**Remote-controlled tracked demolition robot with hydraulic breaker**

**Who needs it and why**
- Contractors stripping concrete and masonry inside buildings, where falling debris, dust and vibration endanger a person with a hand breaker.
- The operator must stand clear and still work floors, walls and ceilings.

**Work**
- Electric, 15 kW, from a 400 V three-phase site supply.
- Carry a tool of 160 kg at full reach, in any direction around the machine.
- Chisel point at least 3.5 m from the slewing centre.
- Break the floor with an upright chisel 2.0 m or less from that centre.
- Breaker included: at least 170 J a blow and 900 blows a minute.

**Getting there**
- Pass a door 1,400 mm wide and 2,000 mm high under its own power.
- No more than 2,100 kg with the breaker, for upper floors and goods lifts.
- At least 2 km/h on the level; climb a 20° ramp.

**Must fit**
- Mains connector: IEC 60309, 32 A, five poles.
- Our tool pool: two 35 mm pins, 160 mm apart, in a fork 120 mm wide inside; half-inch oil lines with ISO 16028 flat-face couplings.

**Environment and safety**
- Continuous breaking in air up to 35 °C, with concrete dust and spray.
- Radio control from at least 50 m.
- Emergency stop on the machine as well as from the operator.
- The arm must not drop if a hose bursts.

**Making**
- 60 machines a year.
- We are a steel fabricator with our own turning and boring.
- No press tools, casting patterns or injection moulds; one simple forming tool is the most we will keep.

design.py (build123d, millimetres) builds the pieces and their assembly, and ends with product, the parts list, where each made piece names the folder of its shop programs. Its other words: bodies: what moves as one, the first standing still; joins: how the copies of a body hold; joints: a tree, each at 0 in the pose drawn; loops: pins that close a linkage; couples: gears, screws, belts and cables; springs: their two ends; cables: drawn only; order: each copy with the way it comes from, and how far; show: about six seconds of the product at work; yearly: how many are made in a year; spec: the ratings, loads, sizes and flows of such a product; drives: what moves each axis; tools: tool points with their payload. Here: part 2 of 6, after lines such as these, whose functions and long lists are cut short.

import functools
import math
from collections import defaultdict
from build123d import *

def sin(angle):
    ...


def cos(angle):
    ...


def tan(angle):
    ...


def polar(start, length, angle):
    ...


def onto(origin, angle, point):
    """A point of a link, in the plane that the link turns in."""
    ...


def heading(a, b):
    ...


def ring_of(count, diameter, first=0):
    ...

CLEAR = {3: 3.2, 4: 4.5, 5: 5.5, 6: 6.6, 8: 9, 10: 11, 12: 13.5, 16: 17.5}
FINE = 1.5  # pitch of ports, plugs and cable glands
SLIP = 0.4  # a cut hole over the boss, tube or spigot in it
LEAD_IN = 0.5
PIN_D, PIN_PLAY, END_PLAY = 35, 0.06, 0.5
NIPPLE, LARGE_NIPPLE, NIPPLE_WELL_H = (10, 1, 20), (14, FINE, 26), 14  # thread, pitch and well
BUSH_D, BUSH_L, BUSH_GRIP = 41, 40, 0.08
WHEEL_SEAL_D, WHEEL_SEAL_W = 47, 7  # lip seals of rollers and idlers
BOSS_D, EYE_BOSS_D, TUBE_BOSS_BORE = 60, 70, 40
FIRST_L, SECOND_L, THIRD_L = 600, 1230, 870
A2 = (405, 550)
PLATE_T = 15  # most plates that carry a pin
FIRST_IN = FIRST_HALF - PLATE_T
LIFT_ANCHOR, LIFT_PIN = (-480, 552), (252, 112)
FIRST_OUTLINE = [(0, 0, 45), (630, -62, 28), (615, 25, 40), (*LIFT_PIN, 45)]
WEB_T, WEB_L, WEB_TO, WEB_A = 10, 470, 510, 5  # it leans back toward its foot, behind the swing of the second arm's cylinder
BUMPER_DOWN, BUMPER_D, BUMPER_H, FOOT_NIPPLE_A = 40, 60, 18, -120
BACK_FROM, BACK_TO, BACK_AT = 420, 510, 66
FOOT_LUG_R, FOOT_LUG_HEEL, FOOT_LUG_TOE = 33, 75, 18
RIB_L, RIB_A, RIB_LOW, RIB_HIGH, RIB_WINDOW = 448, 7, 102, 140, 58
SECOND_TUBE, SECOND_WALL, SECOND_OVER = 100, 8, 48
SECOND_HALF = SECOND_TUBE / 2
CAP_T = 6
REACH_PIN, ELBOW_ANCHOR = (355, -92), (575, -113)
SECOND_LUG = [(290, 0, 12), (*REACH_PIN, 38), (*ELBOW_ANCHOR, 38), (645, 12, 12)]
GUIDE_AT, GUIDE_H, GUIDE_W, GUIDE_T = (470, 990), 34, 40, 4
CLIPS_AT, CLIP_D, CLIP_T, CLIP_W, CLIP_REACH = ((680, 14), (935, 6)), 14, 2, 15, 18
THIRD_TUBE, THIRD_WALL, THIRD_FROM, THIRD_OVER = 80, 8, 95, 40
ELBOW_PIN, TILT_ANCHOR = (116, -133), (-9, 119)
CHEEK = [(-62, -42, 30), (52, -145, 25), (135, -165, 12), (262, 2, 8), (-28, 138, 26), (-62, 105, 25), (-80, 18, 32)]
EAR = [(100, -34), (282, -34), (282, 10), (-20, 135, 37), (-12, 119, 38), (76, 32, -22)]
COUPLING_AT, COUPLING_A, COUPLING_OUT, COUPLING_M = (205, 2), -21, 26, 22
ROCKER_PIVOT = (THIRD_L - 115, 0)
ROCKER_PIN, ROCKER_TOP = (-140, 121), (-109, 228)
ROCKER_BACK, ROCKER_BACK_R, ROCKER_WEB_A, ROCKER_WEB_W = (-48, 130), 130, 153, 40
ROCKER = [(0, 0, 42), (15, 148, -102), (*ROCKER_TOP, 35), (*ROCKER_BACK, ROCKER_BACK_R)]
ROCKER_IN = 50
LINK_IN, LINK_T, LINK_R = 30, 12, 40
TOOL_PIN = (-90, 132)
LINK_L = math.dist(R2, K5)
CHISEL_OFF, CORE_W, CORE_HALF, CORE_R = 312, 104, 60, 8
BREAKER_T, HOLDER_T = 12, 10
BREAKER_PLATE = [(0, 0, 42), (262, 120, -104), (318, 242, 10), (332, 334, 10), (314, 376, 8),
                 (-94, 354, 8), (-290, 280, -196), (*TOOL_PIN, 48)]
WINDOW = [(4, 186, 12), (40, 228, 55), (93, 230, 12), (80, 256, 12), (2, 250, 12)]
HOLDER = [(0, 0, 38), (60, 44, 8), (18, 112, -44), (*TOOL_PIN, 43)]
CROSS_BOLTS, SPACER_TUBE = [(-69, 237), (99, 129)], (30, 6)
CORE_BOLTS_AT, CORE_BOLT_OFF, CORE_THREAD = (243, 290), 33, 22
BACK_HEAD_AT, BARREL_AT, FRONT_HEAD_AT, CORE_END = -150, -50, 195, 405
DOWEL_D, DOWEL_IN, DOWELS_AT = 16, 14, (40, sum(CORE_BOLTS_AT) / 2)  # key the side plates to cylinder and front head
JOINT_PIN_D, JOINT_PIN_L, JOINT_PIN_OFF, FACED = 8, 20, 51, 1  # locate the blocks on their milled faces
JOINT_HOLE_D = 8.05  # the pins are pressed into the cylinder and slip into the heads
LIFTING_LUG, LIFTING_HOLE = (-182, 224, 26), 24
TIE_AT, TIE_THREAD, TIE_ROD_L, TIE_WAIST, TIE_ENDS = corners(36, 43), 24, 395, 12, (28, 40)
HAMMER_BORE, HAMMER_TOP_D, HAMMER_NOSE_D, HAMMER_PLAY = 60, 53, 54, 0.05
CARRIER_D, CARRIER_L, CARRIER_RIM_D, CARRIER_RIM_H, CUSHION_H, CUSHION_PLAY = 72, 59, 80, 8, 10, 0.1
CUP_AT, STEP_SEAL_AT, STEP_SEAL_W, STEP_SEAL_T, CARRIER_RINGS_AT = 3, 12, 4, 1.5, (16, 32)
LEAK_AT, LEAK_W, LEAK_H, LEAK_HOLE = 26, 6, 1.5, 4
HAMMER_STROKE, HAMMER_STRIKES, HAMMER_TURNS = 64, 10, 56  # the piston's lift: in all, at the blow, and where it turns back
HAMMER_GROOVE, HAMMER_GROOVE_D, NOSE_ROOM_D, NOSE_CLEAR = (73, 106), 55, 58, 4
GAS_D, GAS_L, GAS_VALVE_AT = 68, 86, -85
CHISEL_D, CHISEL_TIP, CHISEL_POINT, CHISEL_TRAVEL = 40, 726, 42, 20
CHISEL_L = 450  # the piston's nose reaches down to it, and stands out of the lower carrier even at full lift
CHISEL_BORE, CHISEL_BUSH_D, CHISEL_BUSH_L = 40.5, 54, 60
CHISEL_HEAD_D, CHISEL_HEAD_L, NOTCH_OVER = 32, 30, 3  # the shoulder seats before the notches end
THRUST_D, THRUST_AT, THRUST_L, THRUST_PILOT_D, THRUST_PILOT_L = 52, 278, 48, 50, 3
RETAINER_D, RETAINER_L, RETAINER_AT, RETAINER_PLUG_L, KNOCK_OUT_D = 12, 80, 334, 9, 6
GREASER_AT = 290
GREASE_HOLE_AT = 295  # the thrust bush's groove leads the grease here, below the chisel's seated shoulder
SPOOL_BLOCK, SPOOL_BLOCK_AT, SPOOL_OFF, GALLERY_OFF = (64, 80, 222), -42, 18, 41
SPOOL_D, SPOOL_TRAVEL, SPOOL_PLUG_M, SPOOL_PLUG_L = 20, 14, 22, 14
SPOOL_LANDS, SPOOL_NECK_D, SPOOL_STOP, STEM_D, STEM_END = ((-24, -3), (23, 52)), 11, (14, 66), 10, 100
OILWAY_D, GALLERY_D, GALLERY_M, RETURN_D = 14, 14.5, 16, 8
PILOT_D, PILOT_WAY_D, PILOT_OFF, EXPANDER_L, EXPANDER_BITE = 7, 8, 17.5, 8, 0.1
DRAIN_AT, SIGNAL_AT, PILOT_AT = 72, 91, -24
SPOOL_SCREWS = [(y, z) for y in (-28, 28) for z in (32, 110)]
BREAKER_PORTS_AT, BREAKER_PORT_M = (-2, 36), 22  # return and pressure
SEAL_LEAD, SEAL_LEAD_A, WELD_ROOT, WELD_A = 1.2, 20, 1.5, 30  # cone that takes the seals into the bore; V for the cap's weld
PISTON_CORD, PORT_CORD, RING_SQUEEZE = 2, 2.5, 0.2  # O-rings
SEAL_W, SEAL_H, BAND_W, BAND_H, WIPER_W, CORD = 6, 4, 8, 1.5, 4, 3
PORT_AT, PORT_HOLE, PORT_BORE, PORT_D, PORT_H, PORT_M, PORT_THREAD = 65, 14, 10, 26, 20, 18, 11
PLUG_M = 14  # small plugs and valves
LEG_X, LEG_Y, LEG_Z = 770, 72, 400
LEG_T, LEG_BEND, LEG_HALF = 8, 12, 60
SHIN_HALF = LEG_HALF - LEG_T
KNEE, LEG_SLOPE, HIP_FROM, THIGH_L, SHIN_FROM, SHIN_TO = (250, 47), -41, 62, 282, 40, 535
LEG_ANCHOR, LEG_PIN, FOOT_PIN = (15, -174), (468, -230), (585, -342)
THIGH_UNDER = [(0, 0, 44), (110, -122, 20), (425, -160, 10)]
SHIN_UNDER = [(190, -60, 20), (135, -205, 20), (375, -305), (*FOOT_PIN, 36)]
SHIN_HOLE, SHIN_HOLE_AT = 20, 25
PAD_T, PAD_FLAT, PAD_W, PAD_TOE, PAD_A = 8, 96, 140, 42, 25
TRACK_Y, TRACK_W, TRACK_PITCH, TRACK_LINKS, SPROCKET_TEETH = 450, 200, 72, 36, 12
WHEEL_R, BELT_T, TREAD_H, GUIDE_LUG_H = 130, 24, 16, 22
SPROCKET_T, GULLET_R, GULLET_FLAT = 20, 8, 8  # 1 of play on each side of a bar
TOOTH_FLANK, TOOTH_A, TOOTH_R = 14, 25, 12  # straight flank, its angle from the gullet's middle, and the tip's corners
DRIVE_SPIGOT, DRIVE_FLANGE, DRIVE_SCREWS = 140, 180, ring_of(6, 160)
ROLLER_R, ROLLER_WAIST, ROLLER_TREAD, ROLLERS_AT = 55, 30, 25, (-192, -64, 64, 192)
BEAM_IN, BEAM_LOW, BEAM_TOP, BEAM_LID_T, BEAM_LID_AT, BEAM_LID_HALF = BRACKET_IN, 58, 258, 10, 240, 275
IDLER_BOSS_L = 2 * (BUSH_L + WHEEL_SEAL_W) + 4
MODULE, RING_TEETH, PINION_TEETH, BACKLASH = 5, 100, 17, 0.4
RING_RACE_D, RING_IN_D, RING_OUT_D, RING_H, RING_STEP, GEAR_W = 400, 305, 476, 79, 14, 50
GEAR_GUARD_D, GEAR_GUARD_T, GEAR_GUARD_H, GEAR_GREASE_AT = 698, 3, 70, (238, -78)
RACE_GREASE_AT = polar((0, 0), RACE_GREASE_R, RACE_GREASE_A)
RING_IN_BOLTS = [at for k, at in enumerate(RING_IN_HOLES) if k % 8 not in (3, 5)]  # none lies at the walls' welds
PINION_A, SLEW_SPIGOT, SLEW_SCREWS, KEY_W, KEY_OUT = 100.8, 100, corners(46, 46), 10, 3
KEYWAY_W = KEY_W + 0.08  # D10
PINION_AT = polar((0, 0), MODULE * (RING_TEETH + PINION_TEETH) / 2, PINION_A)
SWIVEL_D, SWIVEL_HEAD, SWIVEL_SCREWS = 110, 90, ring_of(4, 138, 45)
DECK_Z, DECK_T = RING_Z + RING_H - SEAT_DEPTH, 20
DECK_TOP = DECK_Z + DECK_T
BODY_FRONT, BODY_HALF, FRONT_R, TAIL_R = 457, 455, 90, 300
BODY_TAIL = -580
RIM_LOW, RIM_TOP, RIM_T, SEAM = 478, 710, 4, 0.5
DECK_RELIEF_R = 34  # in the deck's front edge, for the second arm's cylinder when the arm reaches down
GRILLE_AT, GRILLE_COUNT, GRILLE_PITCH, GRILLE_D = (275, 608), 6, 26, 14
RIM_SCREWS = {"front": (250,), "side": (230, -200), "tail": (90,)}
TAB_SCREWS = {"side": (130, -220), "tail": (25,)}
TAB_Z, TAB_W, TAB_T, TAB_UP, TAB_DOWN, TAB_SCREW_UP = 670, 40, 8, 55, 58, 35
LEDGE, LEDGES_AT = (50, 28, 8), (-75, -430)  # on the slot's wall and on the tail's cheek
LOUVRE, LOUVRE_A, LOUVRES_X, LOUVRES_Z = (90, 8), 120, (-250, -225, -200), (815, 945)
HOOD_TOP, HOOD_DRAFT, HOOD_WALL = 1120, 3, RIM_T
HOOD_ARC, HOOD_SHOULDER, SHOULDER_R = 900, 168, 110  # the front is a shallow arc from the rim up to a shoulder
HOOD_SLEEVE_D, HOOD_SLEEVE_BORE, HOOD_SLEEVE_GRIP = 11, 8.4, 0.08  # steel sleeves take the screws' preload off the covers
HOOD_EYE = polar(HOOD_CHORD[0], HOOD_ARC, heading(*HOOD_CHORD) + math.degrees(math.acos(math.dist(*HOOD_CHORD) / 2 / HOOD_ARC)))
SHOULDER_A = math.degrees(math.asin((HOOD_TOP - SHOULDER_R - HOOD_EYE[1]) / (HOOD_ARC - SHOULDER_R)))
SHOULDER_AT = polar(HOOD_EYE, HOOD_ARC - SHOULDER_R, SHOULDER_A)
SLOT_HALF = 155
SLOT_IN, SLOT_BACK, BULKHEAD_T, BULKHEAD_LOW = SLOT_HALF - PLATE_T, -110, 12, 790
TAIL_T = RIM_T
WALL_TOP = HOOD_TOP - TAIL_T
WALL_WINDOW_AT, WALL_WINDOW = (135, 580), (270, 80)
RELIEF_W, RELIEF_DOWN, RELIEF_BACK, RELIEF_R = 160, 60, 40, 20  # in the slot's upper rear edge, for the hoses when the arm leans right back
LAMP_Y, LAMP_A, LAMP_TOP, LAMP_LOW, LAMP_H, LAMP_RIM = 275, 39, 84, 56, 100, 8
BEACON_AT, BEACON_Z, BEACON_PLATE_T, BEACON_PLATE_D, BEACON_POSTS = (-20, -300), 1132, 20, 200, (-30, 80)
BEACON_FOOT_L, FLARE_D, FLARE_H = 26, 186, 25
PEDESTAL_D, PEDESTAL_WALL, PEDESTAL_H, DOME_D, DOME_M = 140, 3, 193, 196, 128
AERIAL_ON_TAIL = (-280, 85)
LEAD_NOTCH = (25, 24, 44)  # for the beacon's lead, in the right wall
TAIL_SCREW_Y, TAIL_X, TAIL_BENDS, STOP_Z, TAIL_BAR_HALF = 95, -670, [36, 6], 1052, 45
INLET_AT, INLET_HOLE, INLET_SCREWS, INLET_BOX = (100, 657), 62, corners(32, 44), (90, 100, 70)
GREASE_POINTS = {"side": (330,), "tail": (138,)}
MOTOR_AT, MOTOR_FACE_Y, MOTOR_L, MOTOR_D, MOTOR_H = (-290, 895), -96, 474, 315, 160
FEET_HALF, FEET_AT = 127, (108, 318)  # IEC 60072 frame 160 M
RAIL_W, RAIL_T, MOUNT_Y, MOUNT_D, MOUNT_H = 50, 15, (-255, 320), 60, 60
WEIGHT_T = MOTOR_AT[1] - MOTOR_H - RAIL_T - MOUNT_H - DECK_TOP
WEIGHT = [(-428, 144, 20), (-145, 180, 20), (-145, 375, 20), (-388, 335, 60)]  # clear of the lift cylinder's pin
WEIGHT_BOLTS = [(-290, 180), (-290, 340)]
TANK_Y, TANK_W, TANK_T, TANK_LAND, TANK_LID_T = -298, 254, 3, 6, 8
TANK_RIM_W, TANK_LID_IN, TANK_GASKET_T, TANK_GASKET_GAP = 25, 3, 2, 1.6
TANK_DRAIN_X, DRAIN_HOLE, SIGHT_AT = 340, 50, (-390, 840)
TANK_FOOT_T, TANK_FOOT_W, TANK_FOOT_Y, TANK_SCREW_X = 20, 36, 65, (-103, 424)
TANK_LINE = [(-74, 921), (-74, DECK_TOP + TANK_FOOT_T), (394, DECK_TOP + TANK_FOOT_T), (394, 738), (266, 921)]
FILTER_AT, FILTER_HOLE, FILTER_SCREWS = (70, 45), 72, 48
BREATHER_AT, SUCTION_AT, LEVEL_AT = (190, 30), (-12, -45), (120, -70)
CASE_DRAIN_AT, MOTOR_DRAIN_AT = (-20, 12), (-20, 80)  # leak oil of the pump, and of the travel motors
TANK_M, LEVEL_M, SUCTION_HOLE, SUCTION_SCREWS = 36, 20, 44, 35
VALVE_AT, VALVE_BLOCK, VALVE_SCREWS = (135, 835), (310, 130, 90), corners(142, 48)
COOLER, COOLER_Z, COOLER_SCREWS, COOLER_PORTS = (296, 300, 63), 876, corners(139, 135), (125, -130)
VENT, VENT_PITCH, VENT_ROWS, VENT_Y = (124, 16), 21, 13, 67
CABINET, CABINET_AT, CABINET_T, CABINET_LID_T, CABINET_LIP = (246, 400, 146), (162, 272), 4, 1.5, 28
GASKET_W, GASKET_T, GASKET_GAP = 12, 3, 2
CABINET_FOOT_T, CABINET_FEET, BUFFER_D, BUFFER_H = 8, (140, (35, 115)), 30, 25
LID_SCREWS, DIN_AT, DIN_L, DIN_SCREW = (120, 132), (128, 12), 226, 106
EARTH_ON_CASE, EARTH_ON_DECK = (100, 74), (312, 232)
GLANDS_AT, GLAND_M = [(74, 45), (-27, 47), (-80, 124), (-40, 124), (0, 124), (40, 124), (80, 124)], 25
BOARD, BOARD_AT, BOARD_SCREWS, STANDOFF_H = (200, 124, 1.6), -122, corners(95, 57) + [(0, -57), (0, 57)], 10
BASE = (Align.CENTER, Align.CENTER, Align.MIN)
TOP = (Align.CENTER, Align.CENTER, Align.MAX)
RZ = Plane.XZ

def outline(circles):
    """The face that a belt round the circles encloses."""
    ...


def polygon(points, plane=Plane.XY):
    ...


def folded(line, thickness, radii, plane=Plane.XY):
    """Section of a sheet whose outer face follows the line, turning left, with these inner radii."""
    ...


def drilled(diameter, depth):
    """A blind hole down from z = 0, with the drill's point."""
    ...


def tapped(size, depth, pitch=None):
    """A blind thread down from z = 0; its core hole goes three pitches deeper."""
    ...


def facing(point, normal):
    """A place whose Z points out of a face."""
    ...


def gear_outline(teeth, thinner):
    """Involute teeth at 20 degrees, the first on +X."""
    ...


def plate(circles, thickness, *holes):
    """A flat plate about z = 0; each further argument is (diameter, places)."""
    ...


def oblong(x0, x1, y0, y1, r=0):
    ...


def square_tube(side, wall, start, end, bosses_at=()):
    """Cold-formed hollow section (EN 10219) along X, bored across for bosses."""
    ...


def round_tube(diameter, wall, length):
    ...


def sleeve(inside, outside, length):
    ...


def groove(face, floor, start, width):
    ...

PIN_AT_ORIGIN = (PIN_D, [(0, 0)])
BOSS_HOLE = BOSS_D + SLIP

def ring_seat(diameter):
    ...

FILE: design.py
def sealed_bore(length):
    """Half section of a wheel's bore, from its upper end down: a seat for the lip seal at each end."""
    seal, bore = WHEEL_SEAL_D / 2, BUSH_D / 2
    end = [(seal + LEAD_IN, 0), (seal, LEAD_IN), (seal, WHEEL_SEAL_W), (bore + LEAD_IN, WHEEL_SEAL_W), (bore, WHEEL_SEAL_W + LEAD_IN)]
    return [(r, length / 2 - z) for r, z in end] + [(r, z - length / 2) for r, z in reversed(end)]


def make_idler_boss():
    r, end = BOSS_D / 2, IDLER_BOSS_L / 2
    with BuildPart() as boss:
        revolve(polygon([(r - LEAD_IN, -end), (r, LEAD_IN - end), (r, end - LEAD_IN), (r - LEAD_IN, end), *sealed_bore(IDLER_BOSS_L)], RZ), Axis.Z)
    return boss.part


def make_track_roller():
    end = BEAM_IN - END_PLAY
    half = [(ROLLER_WAIST, end - ROLLER_TREAD), (ROLLER_R, end - ROLLER_TREAD), (ROLLER_R, end - 2), (ROLLER_R - 2, end)]
    with BuildPart() as wheel:
        revolve(polygon([(r, -z) for r, z in reversed(half)] + half + sealed_bore(2 * end), RZ), Axis.Z)
    return wheel.part


def make_sprocket():
    """Each bar of the track lies on a gullet's floor and bears on a steep flank; the round tips let it roll in and out."""
    seats = [(WHEEL_R + GULLET_R, side * GULLET_FLAT / 2) for side in (-1, 1)]
    tips = [onto(seat, side * TOOTH_A, (TOOTH_FLANK, side * (GULLET_R + TOOTH_R))) for side, seat in zip((-1, 1), seats)]
    gullet = [(tips[0], TOOTH_R), (seats[0], -GULLET_R), (seats[1], -GULLET_R), (tips[1], TOOTH_R)]
    teeth = [(*onto((0, 0), 360 * k / SPROCKET_TEETH, at), r) for k in range(SPROCKET_TEETH) for at, r in gullet]
    return plate(teeth, SPROCKET_T, (DRIVE_SPIGOT + SLIP, [(0, 0)]), (CLEAR[10], DRIVE_SCREWS))


# ---------------------------------------------------------------- legs


def leg_half(under, edges, half):
    """One side of a leg with its top edges folded in to the middle; edges: (start, end) of each bend."""
    reach = LEG_BEND + LEG_T
    with BuildPart() as side:
        extrude(Plane.XY.offset(half - LEG_T) * outline(under), LEG_T)
        for start, end in edges:
            way = heading(start, end)
            across = Plane((*start, 0), x_dir=(*polar((0, 0), 1, way + 90), 0), z_dir=(*polar((0, 0), 1, way), 0))
            extrude(folded([(reach, 0), (reach, half), (-1, half)], LEG_T, LEG_BEND, across), math.dist(start, end), dir=across.z_dir)
    return side.part


def along_leg(distance, below):
    return onto(KNEE, LEG_SLOPE, (distance, -below))


def make_right_thigh():
    reach = LEG_BEND + LEG_T
    mitre = reach * tan(-LEG_SLOPE / 2)
    hip, knee, step = (HIP_FROM, KNEE[1] - reach), (KNEE[0] - mitre, KNEE[1] - reach), along_leg(THIGH_L, reach)
    with BuildPart() as side:
        add(leg_half([*THIGH_UNDER, step, knee, (HIP_FROM - 14, hip[1])],
                     [(hip, polar(knee, -1, 0)), (polar(knee, 1, LEG_SLOPE), step)], LEG_HALF))
        Hole(BOSS_HOLE / 2)
    return side.part


def make_left_thigh():
    with BuildPart() as side:
        add(mirror(make_right_thigh(), Plane.XY, mode=Mode.PRIVATE))
    return side.part


def make_right_shin():
    top, tip = (along_leg(s, LEG_BEND + 2 * LEG_T) for s in (SHIN_FROM, SHIN_TO))
    with BuildPart() as side:
        add(leg_half([*SHIN_UNDER, tip, top], [(top, tip)], SHIN_HALF))
        with Locations(LEG_PIN, FOOT_PIN):
            Hole(PIN_D / 2)
        with Locations(facing((*along_leg(SHIN_TO - SHIN_HOLE_AT, LEG_T), 0), (*polar((0, 0), 1, LEG_SLOPE + 90), 0))):
            Cylinder(SHIN_HOLE / 2, 4 * LEG_T, mode=Mode.SUBTRACT)  # half of it in each side
    return side.part


def make_left_shin():
    with BuildPart() as side:
        add(mirror(make_right_shin(), Plane.XY, mode=Mode.PRIVATE))
    return side.part


SOLE = -LEG_Z - FOOT_PIN[1]


def make_foot_pad():
    heel, toe = (-PAD_FLAT / 2, SOLE), (PAD_FLAT / 2, SOLE)
    with BuildPart() as pad:
        extrude(folded([polar(heel, PAD_TOE, 180 - PAD_A), heel, toe, polar(toe, PAD_TOE, PAD_A)], PAD_T, LEG_BEND), PAD_W / 2, both=True)
    return pad.part


def make_foot_ear():
    return plate([(0, 0, 32), (-36, SOLE + PAD_T), (36, SOLE + PAD_T)], PLATE_T, (PIN_D + SLIP, [(0, 0)]))


# ---------------------------------------------------------------- body

MOUNTS = [(MOTOR_AT[0] + side * FEET_HALF, y) for side in (-1, 1) for y in MOUNT_Y]
TANK_SCREWS = [(x, TANK_Y + side * TANK_FOOT_Y) for x in TANK_SCREW_X for side in (-1, 1)]
BUFFERS = [(CABINET_AT[0] + side * CABINET_FEET[0], CABINET_AT[1] + y) for side in (-1, 1) for y in CABINET_FEET[1]]


def body_plan(inset, front=BODY_FRONT):
    return [(x, side * y, r - inset) for side, order in ((-1, 1), (1, -1)) for x, y, r in
            [(BODY_TAIL + TAIL_R, BODY_HALF - TAIL_R, TAIL_R), (front - FRONT_R, BODY_HALF - FRONT_R, FRONT_R)][::order]]


def round_the_rim(table, z, side, inset=0):
    """Places on the rim's front, side and tail, with Z outward."""
    walls = {"front": lambda s: ((BODY_FRONT - inset, side * s, z), (1, 0, 0)), "tail": lambda s: ((BODY_TAIL + inset, side * s, z), (-1, 0, 0)),
             "side": lambda s: ((s, side * (BODY_HALF - inset), z), (0, side, 0))}
    spots = [walls[wall](s) for wall, places in table.items() for s in places]
    return [Plane(at, x_dir=Vector(0, 0, 1).cross(Vector(out)), z_dir=out).location for at, out in spots]


def make_deck():
    with BuildPart() as deck:
        add(plate(body_plan(RIM_T), DECK_T, (CLEAR[12], RING_IN_BOLTS), (SLEW_SPIGOT, [PINION_AT]),
                  (12, [(PINION_AT[0] + x, PINION_AT[1] + y) for x, y in SLEW_SCREWS]), (10, TANK_SCREWS),
                  (16, [(x, side * y) for x, y in WEIGHT_BOLTS for side in (-1, 1)]),
                  (6, [EARTH_ON_DECK]), (8, BUFFERS), (LARGE_NIPPLE[0], [GEAR_GREASE_AT, RACE_GREASE_AT]), (DRAIN_HOLE, [(TANK_DRAIN_X, TANK_Y)])))
        with Locations((0, 0, -DECK_T / 2)):
            add(ring_seat(RING_RACE_D), mode=Mode.SUBTRACT)
        with BuildSketch():
            RectangleRounded(SWIVEL_HEAD + 1, SWIVEL_HEAD + 1, 10)  # turns the swivel's head
            with Locations((BODY_FRONT - RIM_T, 0)):
                Circle(DECK_RELIEF_R)
        extrude(amount=DECK_T, both=True, mode=Mode.SUBTRACT)
        with Locations(*round_the_rim(RIM_SCREWS, 0, -1, RIM_T), *round_the_rim(RIM_SCREWS, 0, 1, RIM_T)):
            add(tapped(8, 16), mode=Mode.SUBTRACT)
    return deck.part


def hood_profile(inset, back, low):
    """The body seen from the side, drawn in by inset: a flat top, the shoulder, and the front's arc down to low."""
    arc, top = HOOD_ARC - inset, HOOD_TOP - inset
    foot = math.degrees(math.asin((low - HOOD_EYE[1]) / arc))
    with BuildSketch() as sketch:
        with BuildLine():
            CenterArc(HOOD_EYE, arc, foot, SHOULDER_A - foot)
            CenterArc(SHOULDER_AT, SHOULDER_R - inset, SHOULDER_A, 90 - SHOULDER_A)
            Polyline((SHOULDER_AT[0], top), (back, top), (back, low), polar(HOOD_EYE, arc, foot))
        make_face()
    return sketch.sketch


def slot_wall():
    """Side of the arm's slot; its edge follows the covers."""
    with BuildPart() as wall:
        extrude(hood_profile(HOOD_WALL, SLOT_BACK, DECK_TOP), PLATE_T / 2, both=True)
        split(bisect_by=Plane.YZ.offset(BODY_FRONT - RIM_T), keep=Keep.BOTTOM)
        with Locations(A2):
            Hole(PIN_D / 2)
    return wall.part


def make_right_wall():
    with BuildPart() as wall:
        add(slot_wall())
        with Locations(*[facing((x, WALL_TOP, 0), (0, 1, 0)) for x in BEACON_POSTS]):
            add(tapped(8, 20), mode=Mode.SUBTRACT)
        with BuildSketch():
            with Locations((LEAD_NOTCH[0], WALL_TOP)):
                SlotOverall(2 * LEAD_NOTCH[2], LEAD_NOTCH[1], rotation=90)
        extrude(amount=PLATE_T, both=True, mode=Mode.SUBTRACT)
    return wall.part


def make_left_wall():
    with BuildPart() as wall:
        add(slot_wall())
        with BuildSketch():
            with Locations(WALL_WINDOW_AT):
                RectangleRounded(*WALL_WINDOW, 25)
        extrude(amount=PLATE_T, both=True, mode=Mode.SUBTRACT)
        with Locations(*[(VALVE_AT[0] + x, VALVE_AT[1] + z) for x, z in VALVE_SCREWS]):
            Hole(10 / 2)
    return wall.part


def make_bulkhead():
    with BuildPart() as wall:
        extrude(outline(oblong(-SLOT_IN, SLOT_IN, BULKHEAD_LOW, WALL_TOP)), BULKHEAD_T / 2, both=True)
        with BuildSketch():
            with Locations((0, WALL_TOP)):
                RectangleRounded(RELIEF_W, 2 * RELIEF_DOWN, RELIEF_R)
        extrude(amount=BULKHEAD_T, both=True, mode=Mode.SUBTRACT)
        with Locations(*[facing((side * TAIL_SCREW_Y, WALL_TOP, 0), (0, 1, 0)) for side in (-1, 1)]):
            add(tapped(6, 14), mode=Mode.SUBTRACT)
    return wall.part


def make_anchor_lug():
    foot = DECK_TOP - LIFT_ANCHOR[1]
    return plate([(0, 0, 40), (-80, foot), (44, foot)], PLATE_T, PIN_AT_ORIGIN)


def make_foot_lug():
    """Holds the first arm's pin on each side of the second arm's cylinder"""
    foot = DECK_TOP - A2[1]
    return plate([(0, 0, FOOT_LUG_R), (-FOOT_LUG_HEEL, foot), (FOOT_LUG_TOE, foot)], PLATE_T, PIN_AT_ORIGIN)


def make_deck_rib():
    """Leads the lift cylinder's force from the deck's tail into a wall; its pin passes through the window"""
    window = ((LIFT_ANCHOR[0] - SLOT_BACK) / cos(RIB_A), LIFT_ANCHOR[1] - DECK_TOP)
    return plate([(0, 0), (0, RIB_HIGH), (50 - RIB_L, RIB_LOW - 50, 50), (-RIB_L, 0)], PLATE_T, (RIB_WINDOW, [window]))


def counterweight(side):
    with BuildPart() as weight:
        extrude(outline([(x, side * y, r) for x, y, r in WEIGHT][::side]), WEIGHT_T, dir=(0, 0, 1))
        with Locations(*[(x, side * y) for x, y in WEIGHT_BOLTS]):
            Hole(CLEAR[16] / 2)
        with Locations(*[(x, y, WEIGHT_T) for x, y in MOUNTS if y * side > 0]):
            add(tapped(12, 24), mode=Mode.SUBTRACT)
    return weight.part


def make_right_weight():
    return counterweight(-1)


def make_left_weight():
    return counterweight(1)


def make_motor_rail():
    return plate(oblong(-RAIL_W / 2, RAIL_W / 2, MOUNT_Y[0] - 30, MOUNT_Y[1] + 30, 10), RAIL_T,
                 (CLEAR[12], [(0, y) for y in MOUNT_Y]), (12, [(0, MOTOR_FACE_Y + y) for y in FEET_AT]))


def rim_half():
    line = [(BODY_FRONT, SLOT_HALF + 1), (BODY_FRONT, BODY_HALF), (BODY_TAIL, BODY_HALF), (BODY_TAIL, SEAM)]
    with BuildPart() as rim:
        extrude(folded(line, RIM_T, [FRONT_R - RIM_T, TAIL_R - RIM_T], Plane.XY.offset(RIM_LOW)), RIM_TOP - RIM_LOW, dir=(0, 0, 1))
        with Locations(facing((BODY_FRONT, *GRILLE_AT), (1, 0, 0))):
            with GridLocations(GRILLE_PITCH, GRILLE_PITCH, GRILLE_COUNT, GRILLE_COUNT):
                Cylinder(GRILLE_D / 2, 4 * RIM_T, mode=Mode.SUBTRACT)
        with Locations(*round_the_rim(RIM_SCREWS, DECK_Z + DECK_T / 2, 1), *round_the_rim(TAB_SCREWS, TAB_Z, 1)):
            Cylinder(CLEAR[8] / 2, 4 * RIM_T, mode=Mode.SUBTRACT)
    return rim.part


def make_right_rim():
    with BuildPart() as rim:
        add(mirror(rim_half(), Plane.XZ, mode=Mode.PRIVATE))
    return rim.part


INLET = round_the_rim({"tail": INLET_AT[:1]}, INLET_AT[1], 1)[0]
BOX_GLANDS = [facing((-INLET_BOX[0] / 2, y, -RIM_T - INLET_BOX[2] / 2), (-1, 0, 0)) for y in (22, -22)]
GREASE_PLACES = round_the_rim(GREASE_POINTS, A2[1], 1)


def make_left_rim():
    """Also carries the mains inlet and two grease points"""
    with BuildPart() as rim:
        add(rim_half())
        for places, diameter in [([INLET], INLET_HOLE), ([INLET * Pos(*at) for at in INLET_SCREWS], CLEAR[5]), (GREASE_PLACES, NIPPLE[0])]:
            with Locations(*places):
                Cylinder(diameter / 2, 4 * RIM_T, mode=Mode.SUBTRACT)
    return rim.part


@functools.cache
def hood_body(inset):
    """The body's skin above the rim, both sides in one, drawn in by inset; it runs 20 past the rim's top."""
    low = RIM_TOP - 20
    spread = 20 * tan(HOOD_DRAFT) - inset / cos(HOOD_DRAFT)
    with BuildPart() as skin:
        extrude(Plane.XY.offset(low) * outline(body_plan(-spread, 2 * BODY_FRONT)), HOOD_TOP - low + 10, taper=HOOD_DRAFT)
        extrude(Plane.XZ * hood_profile(inset, 2 * BODY_TAIL, low - 10), 2 * BODY_HALF, both=True, mode=Mode.INTERSECT)
        on_front = lambda p: p.X > SHOULDER_AT[0] and p.Z > low + 1
        crown = [e for e in skin.edges() if abs((e @ 0.5).Z - HOOD_TOP + inset) < 0.01 or on_front(e @ 0.5)]
        fillet([e for e in crown if (e @ 0.5).X < -1 or abs((e @ 0.5).Y) > 1], FRONT_R - inset)
    return skin.part


def lamp_place(side):
    """On the cover's front, with Z outward and Y up the slope."""
    x, z = polar(HOOD_EYE, HOOD_ARC, LAMP_A)
    return Plane((x, side * LAMP_Y, z), x_dir=(0, 1, 0), z_dir=(cos(LAMP_A), 0, sin(LAMP_A))).location


def lamp_outline(over):
    return outline([(x / 2 - math.copysign(6, x), y / 2 - math.copysign(6, y), 6 + over) for x, y in
                    ((-LAMP_LOW, -LAMP_H), (LAMP_LOW, -LAMP_H), (LAMP_TOP, LAMP_H), (-LAMP_TOP, LAMP_H))])


def lamp_window(side, over=0):
    """The lamp's opening as seen from above, which is how it is routed."""
    x, reach = polar(HOOD_EYE, HOOD_ARC, LAMP_A)[0], LAMP_H / 2 * sin(LAMP_A)
    low, top = (x + reach - 6, LAMP_LOW / 2 - 5), (x - reach, LAMP_TOP / 2 - 5)
    return outline([(at, side * LAMP_Y + way * half, 6 + over) for (at, half), way in ((low, -1), (low, 1), (top, 1), (top, -1))])


ON_TAB = Rot(-HOOD_DRAFT, 0, 0) * Pos(0, TAB_SCREW_UP)
LEDGE_Y = SLOT_HALF + LEDGE[1] / 2


def tab_places(side):
    return round_the_rim({"side": TAB_SCREWS["side"]}, RIM_TOP, side, RIM_T)


def hood_screws(side):
    """Two in the tabs and two in the ledges; then the cover draws off sideways, from under the beacon"""
    return [tab * ON_TAB * Pos(0, 0, HOOD_WALL) for tab in tab_places(side)], [Pos(x, side * LEDGE_Y, HOOD_TOP) for x in LEDGES_AT]


def side_cover(side):
    with BuildPart() as cover:
        add(hood_body(0))
        add(hood_body(HOOD_WALL), mode=Mode.SUBTRACT)
        split(bisect_by=Plane.XY.offset(RIM_TOP + SEAM))
        split(bisect_by=Plane((0, side * (SLOT_HALF + 1), 0), z_dir=(0, side, 0)))
        extrude(lamp_window(side), HOOD_TOP, dir=(0, 0, 1), mode=Mode.SUBTRACT)
        with BuildSketch(Plane.XZ.offset(-side * BODY_HALF)):
            with Locations(*[(x, z) for x in LOUVRES_X for z in LOUVRES_Z]):
                SlotOverall(*LOUVRE, rotation=LOUVRE_A)
        extrude(amount=40, both=True, mode=Mode.SUBTRACT)
        with Locations(*sum(hood_screws(side), [])):
            Cylinder(HOOD_SLEEVE_D / 2, 4 * HOOD_WALL, mode=Mode.SUBTRACT)
    return cover.part


def make_right_cover():
    return side_cover(-1)


def make_left_cover():
    return side_cover(1)


def on_tail(z):
    """On the middle of the tail cover's back, with Z outward."""
    return Plane((TAIL_X, 0, z), x_dir=(0, -1, 0), z_dir=(-1, 0, 0)).location


TAIL_SCREWS = [(SLOT_BACK + BULKHEAD_T / 2, side * TAIL_SCREW_Y) for side in (-1, 1)]


TAIL_LOW, TAIL_LIP = RIM_TOP + SEAM, BODY_TAIL + RIM_T + TAB_T

def make_tail_cover():
    """Stands out over the rim to house the oil cooler, and carries the stop button"""
    line = [(SLOT_BACK + BULKHEAD_T + 3, HOOD_TOP), (TAIL_X, HOOD_TOP), (TAIL_X, TAIL_LOW), (TAIL_LIP, TAIL_LOW)]
    with BuildPart() as cover:
        extrude(folded(line, TAIL_T, TAIL_BENDS, Plane.XZ), SLOT_HALF, both=True)
        with BuildSketch(Plane(on_tail(COOLER_Z))):
            with GridLocations(2 * VENT_Y, VENT_PITCH, 2, VENT_ROWS):
                SlotOverall(*VENT)
        extrude(amount=2 * TAIL_T, both=True, mode=Mode.SUBTRACT)
        with BuildSketch(Plane.XY.offset(HOOD_TOP)):
            with Locations((line[0][0], 0)):
                RectangleRounded(2 * RELIEF_BACK, RELIEF_W, RELIEF_R)
        extrude(amount=2 * TAIL_T, both=True, mode=Mode.SUBTRACT)
        for place, diameter in [(on_tail(STOP_Z), 22), (Pos(*AERIAL_ON_TAIL, HOOD_TOP), 10),
                                *[(on_tail(COOLER_Z) * Pos(*at), CLEAR[8]) for at in COOLER_SCREWS],
                                *[(Pos(*at, HOOD_TOP), CLEAR[6]) for at in TAIL_SCREWS]]:
            with Locations(place):
                Cylinder(diameter / 2, 4 * TAIL_T, mode=Mode.SUBTRACT)
    return cover.part


def make_tail_cheek():
    back, low, front, (upper, lower) = TAIL_X + TAIL_T, TAIL_LOW + TAIL_T, LEDGES_AT[1] + LEDGE[0], TAIL_BENDS
    return plate([(back + lower, low + lower, lower), (TAIL_LIP, low), (BODY_TAIL + 120, WALL_TOP - 110, -80), (front, WALL_TOP - 30), (front, WALL_TOP),
                  (back + upper, WALL_TOP - upper, upper)], TAIL_T)


def make_tail_bar():
    """Hangs inside the rim, and joins its halves."""
    return plate(oblong(-TAIL_BAR_HALF, TAIL_BAR_HALF, RIM_TOP - TAB_DOWN, TAIL_LOW), TAB_T, (8, [(side * y, TAB_Z) for y in TAB_SCREWS["tail"] for side in (-1, 1)]))


def make_cover_ledge():
    return plate(oblong(-LEDGE[0] / 2, LEDGE[0] / 2, -LEDGE[1] / 2, LEDGE[1] / 2), LEDGE[2], (8, [(0, 0)]))


def make_cover_tab():
    """Lies against the inside of rim and cover; z = 0 is the rim's inner face and y = 0 its top."""
    line = [polar((0, 0), TAB_UP, 180 + HOOD_DRAFT), (0, 0), (TAB_DOWN, 0)]
    with BuildPart() as tab:
        extrude(folded([(x, -y) for x, y in line], TAB_T, 10, Plane((0, 0, 0), x_dir=(0, -1, 0), z_dir=(1, 0, 0))), TAB_W / 2, both=True)
        with Locations(Pos(0, TAB_Z - RIM_TOP), ON_TAB):
            Hole(8 / 2)
    return tab.part


BEACON_FEET = [(x - BEACON_AT[0], -SLOT_HALF + PLATE_T / 2 - BEACON_AT[1]) for x in BEACON_POSTS]
BEACON_SCREWS = ring_of(3, 112, 90)


def make_beacon_plate():
    return plate([(0, 0, BEACON_PLATE_D / 2), (*BEACON_FEET[1], 18), (*BEACON_FEET[0], 18)], BEACON_PLATE_T,
                 (CLEAR[8], BEACON_FEET), (30, [(0, 0)]))


def make_beacon_foot():
    """Two stand on the right wall's top edge"""
    return plate(oblong(-BEACON_FOOT_L / 2, BEACON_FOOT_L / 2, -PLATE_T / 2, PLATE_T / 2), BEACON_Z - WALL_TOP, (CLEAR[8], [(0, 0)]))


def make_pedestal():
    return round_tube(PEDESTAL_D, PEDESTAL_WALL, PEDESTAL_H)


def make_pedestal_foot():
    hole = (PEDESTAL_D + SLIP) / 2
    with BuildPart() as flare:
        revolve(polygon([(hole, 0), (FLARE_D / 2, 0), (FLARE_D / 2, 12), (hole + 3, FLARE_H), (hole, FLARE_H)], RZ), Axis.Z)
    return flare.part


def make_pedestal_top():
    with BuildPart() as disc:
        Cylinder(PEDESTAL_D / 2, CAP_T)
        Hole(30 / 2)
        with Locations(*BEACON_SCREWS):
            Hole(5 / 2)
    return disc.part


def make_pinion():
    with BuildPart() as gear:
        extrude(gear_outline(PINION_TEETH, BACKLASH / 2), GEAR_W, dir=(0, 0, 1))
        Hole(PIN_D / 2)
        with Locations((0, 0, GEAR_W / 2)):
            Box(PIN_D / 2 + KEY_OUT + 0.3, KEYWAY_W, GEAR_W, align=(Align.MIN, Align.CENTER, Align.CENTER), mode=Mode.SUBTRACT)  # DIN 6885
    return gear.part


# ---------------------------------------------------------------- tank and cabinet

TANK_TOP = TANK_LINE[0][1]


# Bosses for the drain plug and the sight glass
TANK_PORTS = [facing((TANK_DRAIN_X, TANK_LINE[1][1], 0), (0, -1, 0)), facing((TANK_LINE[0][0], SIGHT_AT[1], TANK_Y - SIGHT_AT[0]), (-1, 0, 0))]
LID_FROM, LID_TO, LID_MID = TANK_LINE[0][0], TANK_LINE[-1][0], (TANK_LINE[0][0] + TANK_LINE[-1][0]) / 2
TANK_LID_SCREWS = [(LID_MID + i * (LID_TO - LID_FROM - TANK_RIM_W) / 6, j * (TANK_W - TANK_RIM_W) / 2)
                   for i in (-3, -1, 1, 3) for j in (-1, 0, 1) if j or abs(i) == 3]
FLANGE_SCREWS = [(x, y + side * off) for (x, y), off in ((FILTER_AT, FILTER_SCREWS), (SUCTION_AT, SUCTION_SCREWS)) for side in (-1, 1)]


def make_tank_shell():
    with BuildPart() as shell:
        extrude(folded(TANK_LINE, TANK_T, 4), TANK_W / 2, both=True)
        with Locations(*TANK_PORTS):
            Cylinder(PORT_HOLE / 2, 4 * TANK_T, mode=Mode.SUBTRACT)
    return shell.part


def lid_outline(inset, r=0):
    return oblong(LID_FROM + inset, LID_TO - inset, inset - TANK_W / 2, TANK_W / 2 - inset, r)


def tank_frame(circles, thickness, hole):
    with BuildPart() as frame:
        add(plate(circles, thickness, (hole, TANK_LID_SCREWS)))
        extrude(outline(lid_outline(TANK_RIM_W, 15)), thickness, both=True, mode=Mode.SUBTRACT)
    return frame.part


def make_tank_rim():
    return tank_frame(lid_outline(0), TANK_LID_T, 6)


def make_tank_gasket():
    return tank_frame(lid_outline(TANK_LID_IN, 8), TANK_GASKET_T, CLEAR[6])


def make_tank_side():
    (left, _), (_, low), (right, _), shoulder, crest = TANK_LINE
    top = TANK_TOP + TANK_LID_T
    return plate([(left, top, TANK_LAND), (left, low, TANK_LAND), (right, low, TANK_LAND), (*shoulder, TANK_LAND), (crest[0], top, TANK_LAND)], TANK_T)


def make_tank_lid():
    """Comes off for cleaning."""
    return plate(lid_outline(TANK_LID_IN, 8), TANK_LID_T, (CLEAR[6], TANK_LID_SCREWS), (FILTER_HOLE, [FILTER_AT]), (SUCTION_HOLE, [SUCTION_AT]),
                 (8, FLANGE_SCREWS), (TANK_M, [BREATHER_AT]), (LEVEL_M, [LEVEL_AT]), (PORT_M, [CASE_DRAIN_AT, MOTOR_DRAIN_AT]))


def make_tank_foot():
    return plate(oblong(TANK_SCREW_X[0] - 18, TANK_SCREW_X[1] + 18, -TANK_FOOT_W / 2, TANK_FOOT_W / 2, 6), TANK_FOOT_T,
                 (CLEAR[10], [(x, 0) for x in TANK_SCREW_X]))


LID_SCREW_PLACES = [facing((side * CABINET[0] / 2, up * LID_SCREWS[0], LID_SCREWS[1]), (side, 0, 0)) for side in (-1, 1) for up in (-1, 1)]
DIN_SCREWS = [(side * DIN_SCREW, y) for side in (-1, 1) for y in DIN_AT]
GLAND_PLACES = [facing((x, CABINET[1] / 2, z), (0, 1, 0)) for x, z in GLANDS_AT]


def make_cabinet_case():
    """Back, top and bottom; the sides are welded on tight. Z is the depth."""
    (wide, high, deep), t = CABINET, CABINET_T
    with BuildPart() as case:
        extrude(folded([(-high / 2, deep), (-high / 2, 0), (high / 2, 0), (high / 2, deep)], t, t, Plane.YZ), wide / 2 - t, both=True)
        for places, diameter in [([EARTH_ON_CASE], 6), (GLAND_PLACES, GLAND_M), (DIN_SCREWS, 4), ([(x, BOARD_AT + y) for x, y in BOARD_SCREWS], 3)]:
            with Locations(*places):
                Cylinder(diameter / 2, 3 * t, mode=Mode.SUBTRACT)
    return case.part


def make_cabinet_side():
    half, deep, r = CABINET[1] / 2, CABINET[2], 2 * CABINET_T
    return plate([(r - half, r, r), (half - r, r, r), (half, deep), (-half, deep)], CABINET_T, (4, [(up * LID_SCREWS[0], LID_SCREWS[1]) for up in (-1, 1)]))


def make_cabinet_lid():
    w, top = CABINET[0] / 2 + CABINET_LID_T, CABINET[2] + GASKET_GAP + CABINET_LID_T
    line = [(w, top - CABINET_LIP), (w, top), (-w, top), (-w, top - CABINET_LIP)]
    with BuildPart() as lid:
        extrude(folded(line, CABINET_LID_T, CABINET_LID_T, Plane.XZ), CABINET[1] / 2, both=True)
        with Locations(*LID_SCREW_PLACES):
            Cylinder(CLEAR[4] / 2, 10, mode=Mode.SUBTRACT)
    return lid.part


def make_cabinet_foot():
    return plate(oblong(-CABINET_FEET[0] - 13, CABINET_FEET[0] + 13, -15, 15, 5), CABINET_FOOT_T,
                 (CLEAR[8], [(side * CABINET_FEET[0], 0) for side in (-1, 1)]))


def make_controller_board():
    with BuildPart() as board:
        Box(*BOARD, align=BASE)
        with Locations(*BOARD_SCREWS):
            Hole(CLEAR[3] / 2)
    return board.part


# ---------------------------------------------------------------- arm


def make_first_side():
    return plate(FIRST_OUTLINE, PLATE_T, (BOSS_HOLE, [(0, 0)]), (PIN_D, [LIFT_PIN, (FIRST_L, 0)]))


def make_first_web():
    """Closes the arm's front; the hoses run up behind it."""
    return plate(oblong(-WEB_L, 0, -FIRST_IN, FIRST_IN), WEB_T, (10, [(-BUMPER_DOWN, 0)]))


def make_first_back():
    return plate(oblong(BACK_FROM, BACK_TO, -FIRST_IN, FIRST_IN), WEB_T)


def make_second_tube():
    with BuildPart() as tube:
        add(square_tube(SECOND_TUBE, SECOND_WALL, -SECOND_OVER, SECOND_L + SECOND_OVER, (0, SECOND_L)))
        with Locations(*CLIPS_AT):
            Hole(6 / 2)
    return tube.part


def tube_cap(side):
    return plate(oblong(4 - side / 2, side / 2 - 4, 4 - side / 2, side / 2 - 4, 8), CAP_T, (6, [(0, 0)]))


def make_second_cap():
    return tube_cap(SECOND_TUBE)


def make_second_lug():
    return plate(SECOND_LUG, PLATE_T, (PIN_D, [REACH_PIN, ELBOW_ANCHOR]))


def make_hose_guide():
    half, top = SECOND_HALF + GUIDE_T, SECOND_HALF + GUIDE_H
    with BuildPart() as strap:
        extrude(folded([(half, 20), (half, top), (-half, top), (-half, 20)], GUIDE_T, 5), GUIDE_W / 2, both=True)
    return strap.part


def make_third_tube():
    return square_tube(THIRD_TUBE, THIRD_WALL, THIRD_FROM, THIRD_L + THIRD_OVER, (ROCKER_PIVOT[0], THIRD_L))


def make_third_cap():
    return tube_cap(THIRD_TUBE)


def make_third_ear():
    return plate(EAR, PLATE_T, (PIN_D, [TILT_ANCHOR]))


def make_third_cheek():
    return plate(CHEEK, PLATE_T, (PIN_D, [(0, 0), ELBOW_PIN, TILT_ANCHOR]))


def make_coupling_lug():
    return plate([(0, 0, 24), (-24, -COUPLING_OUT), (24, -COUPLING_OUT)], PLATE_T, (COUPLING_M, [(0, 0)]))


def make_rocker():
    return plate(ROCKER, PLATE_T, (PIN_D, [(0, 0), ROCKER_PIN, ROCKER_TOP]))


def make_rocker_web():
    return plate(oblong(-ROCKER_IN, ROCKER_IN, -ROCKER_WEB_W / 2, ROCKER_WEB_W / 2), WEB_T)


def make_link_side():
    return plate([(0, 0, LINK_R), (LINK_L, 0, LINK_R)], LINK_T, (BOSS_HOLE, [(0, 0), (LINK_L, 0)]))


def make_link_web():
    return plate(oblong(LINK_R, LINK_L - LINK_R, -LINK_IN, LINK_IN), WEB_T)


# ---------------------------------------------------------------- breaker; the core's Z is the chisel's axis

CORE_BOLTS = [(z, CHISEL_OFF + side * CORE_BOLT_OFF) for z in CORE_BOLTS_AT for side in (-1, 1)]
TOOL_PINS = (PIN_D, [(0, 0), TOOL_PIN])
CHISEL_TOP = CHISEL_TIP - CHISEL_L
NOSE_END = CHISEL_TOP - CHISEL_TRAVEL + HAMMER_STRIKES
NOSE_ROOM_L = NOSE_END + NOSE_CLEAR - FRONT_HEAD_AT
COLLAR_TO = FRONT_HEAD_AT - CARRIER_L + CUSHION_H
COLLAR_FROM = BARREL_AT + CARRIER_L - CUSHION_H + HAMMER_STROKE
UPPER_AT, LOWER_AT = BARREL_AT + CARRIER_L + OILWAY_D / 2, FRONT_HEAD_AT - CARRIER_L - OILWAY_D / 2
SPOOL_FACE = FACED - CORE_W / 2
SPOOL_X, GALLERY_X, PORT_FACE = SPOOL_FACE - SPOOL_OFF, SPOOL_FACE - GALLERY_OFF, SPOOL_FACE - SPOOL_BLOCK[0]
SPOOL_FROM, SPOOL_FLOOR, SPOOL_BLOCK_END = SPOOL_BLOCK_AT + SPOOL_PLUG_L, SPOOL_STOP[1] + SPOOL_TRAVEL, SPOOL_BLOCK_AT + SPOOL_BLOCK[2]
RETAINERS = [facing((-CORE_W / 2, side * CHISEL_D / 2, RETAINER_AT), (-1, 0, 0)) for side in (-1, 1)]
SHOULDER_H = (CHISEL_D - CHISEL_HEAD_D) / 2

# The cycle: oil under the piston's collar, always at pressure, lifts it against 13 bar of nitrogen while the upper side drains.
# At a lift of 52 the collar uncovers the signal port: oil throws the spool over, both sides are at pressure, and the gas drives the piston down.
# At 18, just before the blow, the collar's groove joins signal port and drain, and the oil behind the spool's stem throws it back.
# 33 cm3 a blow of 190 J: 1,100 blows a minute on 36 L/min. With the chisel not pressed in, the collar ends in its oil cushion.
# Passages between cylinder and distributor: (y, z, diameter, the O-ring's recess, depth in the distributor)
OILWAYS = [(0, UPPER_AT, OILWAY_D, 20, SPOOL_OFF), (0, LOWER_AT, OILWAY_D, 20, GALLERY_OFF),
           (-PILOT_OFF, DRAIN_AT, PILOT_D, 12, GALLERY_OFF), (PILOT_OFF, SIGNAL_AT, PILOT_D, 12, SPOOL_OFF),
           *[(-PILOT_OFF, z, PILOT_D, 12, GALLERY_OFF) for z in (BARREL_AT + LEAK_AT, FRONT_HEAD_AT - LEAK_AT)]]
RECESS_H = (1 - RING_SQUEEZE) * PORT_CORD
# Plugged drillings of the distributor: (mouth, way out, depth). Signal to the spool's end; drains and stem chamber to the return port.
FLANK = SPOOL_BLOCK[1] / 2
PILOT_WAYS = [*[((x, y, z), (0, 0, out), SPOOL_BLOCK[2] / 2 + 0.5) for x, y in ((SPOOL_X, PILOT_OFF), (GALLERY_X, -PILOT_OFF))
                for z, out in ((SPOOL_BLOCK_AT, -1), (SPOOL_BLOCK_END, 1))],
              ((SPOOL_X, FLANK, PILOT_AT), (0, 1, 0), FLANK - 4), ((GALLERY_X, -FLANK, BREAKER_PORTS_AT[0]), (0, -1, 0), FLANK),
              ((SPOOL_X, -FLANK, DRAIN_AT), (0, -1, 0), FLANK - 4)]
GALLERY = ((GALLERY_X, 0, SPOOL_BLOCK_END), (0, 0, 1), SPOOL_BLOCK_END - BREAKER_PORTS_AT[1])  # from the pressure port to the piston's lower side


def make_breaker_plate():
    with BuildPart() as side:
        add(plate(BREAKER_PLATE, BREAKER_T, TOOL_PINS, (CLEAR[16], CORE_BOLTS + CROSS_BOLTS), (DOWEL_D, [(z, CHISEL_OFF) for z in DOWELS_AT])))
        extrude(outline(WINDOW), BREAKER_T, both=True, mode=Mode.SUBTRACT)
    return side.part


def make_tool_holder():
    return plate(HOLDER, HOLDER_T, TOOL_PINS)


def make_cross_spacer():
    return round_tube(*SPACER_TUBE, 2 * CORE_HALF)


def make_lifting_lug():
    """Straddles the upper spacer."""
    (x, y), r = CROSS_BOLTS[0], SPACER_TUBE[0] / 2
    return plate([(x - r / 2, y - r - 5), (x - r / 2, y + r + 5), LIFTING_LUG], BREAKER_T, (2 * r, [(x, y)]), (LIFTING_HOLE, [LIFTING_LUG[:2]]))


def dowel_places(z):
    return [facing((0, side * CORE_HALF, z), (0, side, 0)) for side in (-1, 1)]


def joint_pin_places(z, out):
    return [facing((0, side * JOINT_PIN_OFF, z), (0, 0, out)) for side in (-1, 1)]


def core_block(start, end):
    with BuildPart() as block:
        with BuildSketch(Plane.XY.offset(start)):
            RectangleRounded(CORE_W, 2 * CORE_HALF, CORE_R)
        extrude(amount=end - start)
    return block.part


def make_back_head():
    with BuildPart() as head:
        add(core_block(BACK_HEAD_AT, BARREL_AT))
        with Locations((0, 0, BARREL_AT)):
            Cylinder(GAS_D / 2, GAS_L, align=TOP, mode=Mode.SUBTRACT)
        with Locations(*TIE_AT):
            Hole(CLEAR[16] / 2)
        with Locations(*joint_pin_places(BARREL_AT, 1)):
            add(drilled(JOINT_HOLE_D, JOINT_PIN_L / 2 + 1), mode=Mode.SUBTRACT)
        with Locations(facing((CORE_W / 2, 0, GAS_VALVE_AT), (1, 0, 0))):
            add(tapped(PLUG_M, 12, FINE), mode=Mode.SUBTRACT)
            Cylinder(3, CORE_W / 2, align=TOP, mode=Mode.SUBTRACT)
    return head.part


def make_breaker_cylinder():
    with BuildPart() as block:
        add(core_block(BARREL_AT, FRONT_HEAD_AT))
        split(bisect_by=Plane.YZ.offset(SPOOL_FACE))
        Hole(HAMMER_BORE / 2)
        with Locations(*joint_pin_places(BARREL_AT, -1), *joint_pin_places(FRONT_HEAD_AT, 1)):
            add(drilled(JOINT_PIN_D, JOINT_PIN_L / 2 + 1), mode=Mode.SUBTRACT)
        with Locations(*dowel_places(DOWELS_AT[0])):
            add(drilled(DOWEL_D, DOWEL_IN + 1), mode=Mode.SUBTRACT)
        with Locations((0, 0, BARREL_AT), (0, 0, FRONT_HEAD_AT)):
            Cylinder((CARRIER_RIM_D + SLIP) / 2, 2 * CARRIER_RIM_H, mode=Mode.SUBTRACT)
            Cylinder(CARRIER_D / 2, 2 * (CARRIER_L + OILWAY_D), mode=Mode.SUBTRACT)
        with Locations(facing((0, 0, BARREL_AT + CARRIER_RIM_H), (0, 0, 1)), facing((0, 0, FRONT_HEAD_AT - CARRIER_RIM_H), (0, 0, -1))):
            Cone(CARRIER_D / 2 + SEAL_LEAD, CARRIER_D / 2, SEAL_LEAD / tan(SEAL_LEAD_A), align=BASE, mode=Mode.SUBTRACT)  # lead-in for the O-rings (ISO 3601-2)
        with Locations(*TIE_AT):
            Hole(CLEAR[16] / 2)
        for y, z, diameter, *_ in OILWAYS:
            with Locations(facing((SPOOL_FACE, y, z), (-1, 0, 0))):
                Cylinder(diameter / 2, CORE_W / 2, align=TOP, mode=Mode.SUBTRACT)
        with Locations(*[facing((SPOOL_FACE, y, z), (-1, 0, 0)) for y, z in SPOOL_SCREWS]):
            add(tapped(8, 18), mode=Mode.SUBTRACT)
    return block.part


GAS_RING_D, GAS_RING_H = 73, (1 - RING_SQUEEZE) * CORD


def seal_carrier(shaft):
    """Guides and seals one end of the piston; a head clamps its rim, at z = 0, whose step takes the gas chamber's O-ring.

    From the oil: the cushion, a long close land, a groove that drains to the return, a step seal and a cup.
    """
    r, hole, rim, step = (CARRIER_D - HAMMER_PLAY) / 2, shaft / 2, CARRIER_RIM_D / 2, GAS_RING_D / 2
    cushion, floor, leak = (HAMMER_BORE + CUSHION_PLAY) / 2, CARRIER_L - CUSHION_H, (LEAK_AT - LEAK_W / 2, LEAK_W)
    first, second = (groove(r, CARRIER_D / 2 - GAS_RING_H, at, 4) for at in CARRIER_RINGS_AT)
    seals = [*groove(hole, hole + SEAL_H, CUP_AT, SEAL_W), *groove(hole, hole + SEAL_H, STEP_SEAL_AT, STEP_SEAL_W), *groove(hole, hole + LEAK_H, *leak)]
    with BuildPart() as ring:
        revolve(polygon([(hole + LEAD_IN, 0), (step, 0), (step, GAS_RING_H), (rim, GAS_RING_H), (rim, CARRIER_RIM_H), (r, CARRIER_RIM_H),
                         *first, *groove(r, r - LEAK_H, *leak), *second, (r, CARRIER_L - LEAD_IN), (r - LEAD_IN, CARRIER_L),
                         (cushion, CARRIER_L), (cushion, floor), (hole + LEAD_IN, floor), (hole, floor - LEAD_IN), *seals[::-1], (hole, LEAD_IN)], RZ), Axis.Z)
        with Locations(facing((0, 0, LEAK_AT), (1, 0, 0))):
            Cylinder(LEAK_HOLE / 2, CARRIER_RIM_D, mode=Mode.SUBTRACT)
    return ring.part


def make_upper_carrier():
    return seal_carrier(HAMMER_TOP_D)


def make_lower_carrier():
    return seal_carrier(HAMMER_NOSE_D)


def make_hammer_piston():
    top, collar, nose = ((d - HAMMER_PLAY) / 2 for d in (HAMMER_TOP_D, HAMMER_BORE, HAMMER_NOSE_D))
    start, end = HAMMER_GROOVE
    with BuildPart() as turned:
        revolve(polygon([(0, BARREL_AT), (top - 1, BARREL_AT), (top, BARREL_AT + 3), (top, COLLAR_FROM - 0.4), (top + 0.4, COLLAR_FROM),
                         (collar, COLLAR_FROM), *groove(collar, HAMMER_GROOVE_D / 2, start, end - start), (collar, COLLAR_TO),
                         (nose + 0.4, COLLAR_TO), (nose, COLLAR_TO + 0.4), (nose, NOSE_END - 3), (nose - 1, NOSE_END), (0, NOSE_END)], RZ), Axis.Z)
    return turned.part


def make_front_head():
    """The retaining pins are knocked out toward the arm, so the chisel is changed with the side plates on."""
    with BuildPart() as head:
        add(core_block(FRONT_HEAD_AT, CORE_END))
        with Locations((0, 0, FRONT_HEAD_AT)):
            Hole(CHISEL_BORE / 2)
            Cylinder(NOSE_ROOM_D / 2, 2 * NOSE_ROOM_L, mode=Mode.SUBTRACT)
        with Locations((0, 0, CORE_END)):
            Cylinder(CHISEL_BUSH_D / 2, 2 * CHISEL_BUSH_L, mode=Mode.SUBTRACT)
            Cylinder(THRUST_D / 2, 2 * (CORE_END - THRUST_AT - THRUST_PILOT_L), mode=Mode.SUBTRACT)
            Cylinder(THRUST_PILOT_D / 2, 2 * (CORE_END - THRUST_AT), mode=Mode.SUBTRACT)
        with Locations(*joint_pin_places(FRONT_HEAD_AT, -1)):
            add(drilled(JOINT_HOLE_D, JOINT_PIN_L / 2 + 1), mode=Mode.SUBTRACT)
        with Locations(*dowel_places(DOWELS_AT[1])):
            add(drilled(DOWEL_D, DOWEL_IN + 1), mode=Mode.SUBTRACT)
        with Locations(*[facing((x, y, FRONT_HEAD_AT), (0, 0, -1)) for x, y in TIE_AT]):
            add(tapped(16, TIE_THREAD), mode=Mode.SUBTRACT)
        with Locations(*[facing((y - CHISEL_OFF, side * CORE_HALF, z), (0, side, 0)) for z, y in CORE_BOLTS for side in (-1, 1)]):
            add(tapped(16, CORE_THREAD), mode=Mode.SUBTRACT)
        with Locations(facing((CORE_W / 2, 0, GREASER_AT), (1, 0, 0))):
            add(tapped(PLUG_M, 12, FINE), mode=Mode.SUBTRACT)
            Cylinder(3, CORE_W / 2, align=TOP, mode=Mode.SUBTRACT)
        with Locations(*RETAINERS):
            add(tapped(PLUG_M, 12, FINE), mode=Mode.SUBTRACT)
            add(drilled(RETAINER_D, RETAINER_PLUG_L + RETAINER_L - LEAD_IN), mode=Mode.SUBTRACT)
            Cylinder(KNOCK_OUT_D / 2, CORE_W, align=TOP, mode=Mode.SUBTRACT)
    return head.part


def make_chisel_bush():
    return sleeve(CHISEL_BORE, CHISEL_BUSH_D + BUSH_GRIP, CHISEL_BUSH_L)


def make_thrust_bush():
    """Takes the feed and the rebound from the chisel's shoulder, and guides its upper end"""
    r, bore, neck = (THRUST_D + BUSH_GRIP) / 2, CHISEL_BORE / 2, CHISEL_BORE / 2 - SHOULDER_H
    seat, end = CHISEL_TOP + CHISEL_HEAD_L - CHISEL_TRAVEL + (CHISEL_BORE - CHISEL_D) / 2, THRUST_AT + THRUST_L
    pilot, step = (THRUST_PILOT_D - SLIP) / 2, THRUST_AT + THRUST_PILOT_L + LEAD_IN
    greaseway = groove(r, r - LEAK_H, GREASER_AT - LEAK_W / 2, GREASE_HOLE_AT - GREASER_AT + LEAK_W)
    with BuildPart() as bush:
        revolve(polygon([(neck + LEAD_IN, THRUST_AT), (pilot - LEAD_IN, THRUST_AT), (pilot, THRUST_AT + LEAD_IN), (pilot, step), (r, step + 2),
                         *greaseway, (r, end - LEAD_IN), (r - LEAD_IN, end), (bore + 1, end),
                         (bore, end - 1), (bore, seat + SHOULDER_H), (neck, seat), (neck, THRUST_AT + LEAD_IN)], RZ), Axis.Z)
        with Locations(facing((0, 0, GREASE_HOLE_AT), (1, 0, 0))):
            Cylinder(LEAK_HOLE / 2, 2 * THRUST_D, mode=Mode.SUBTRACT)
    return bush.part
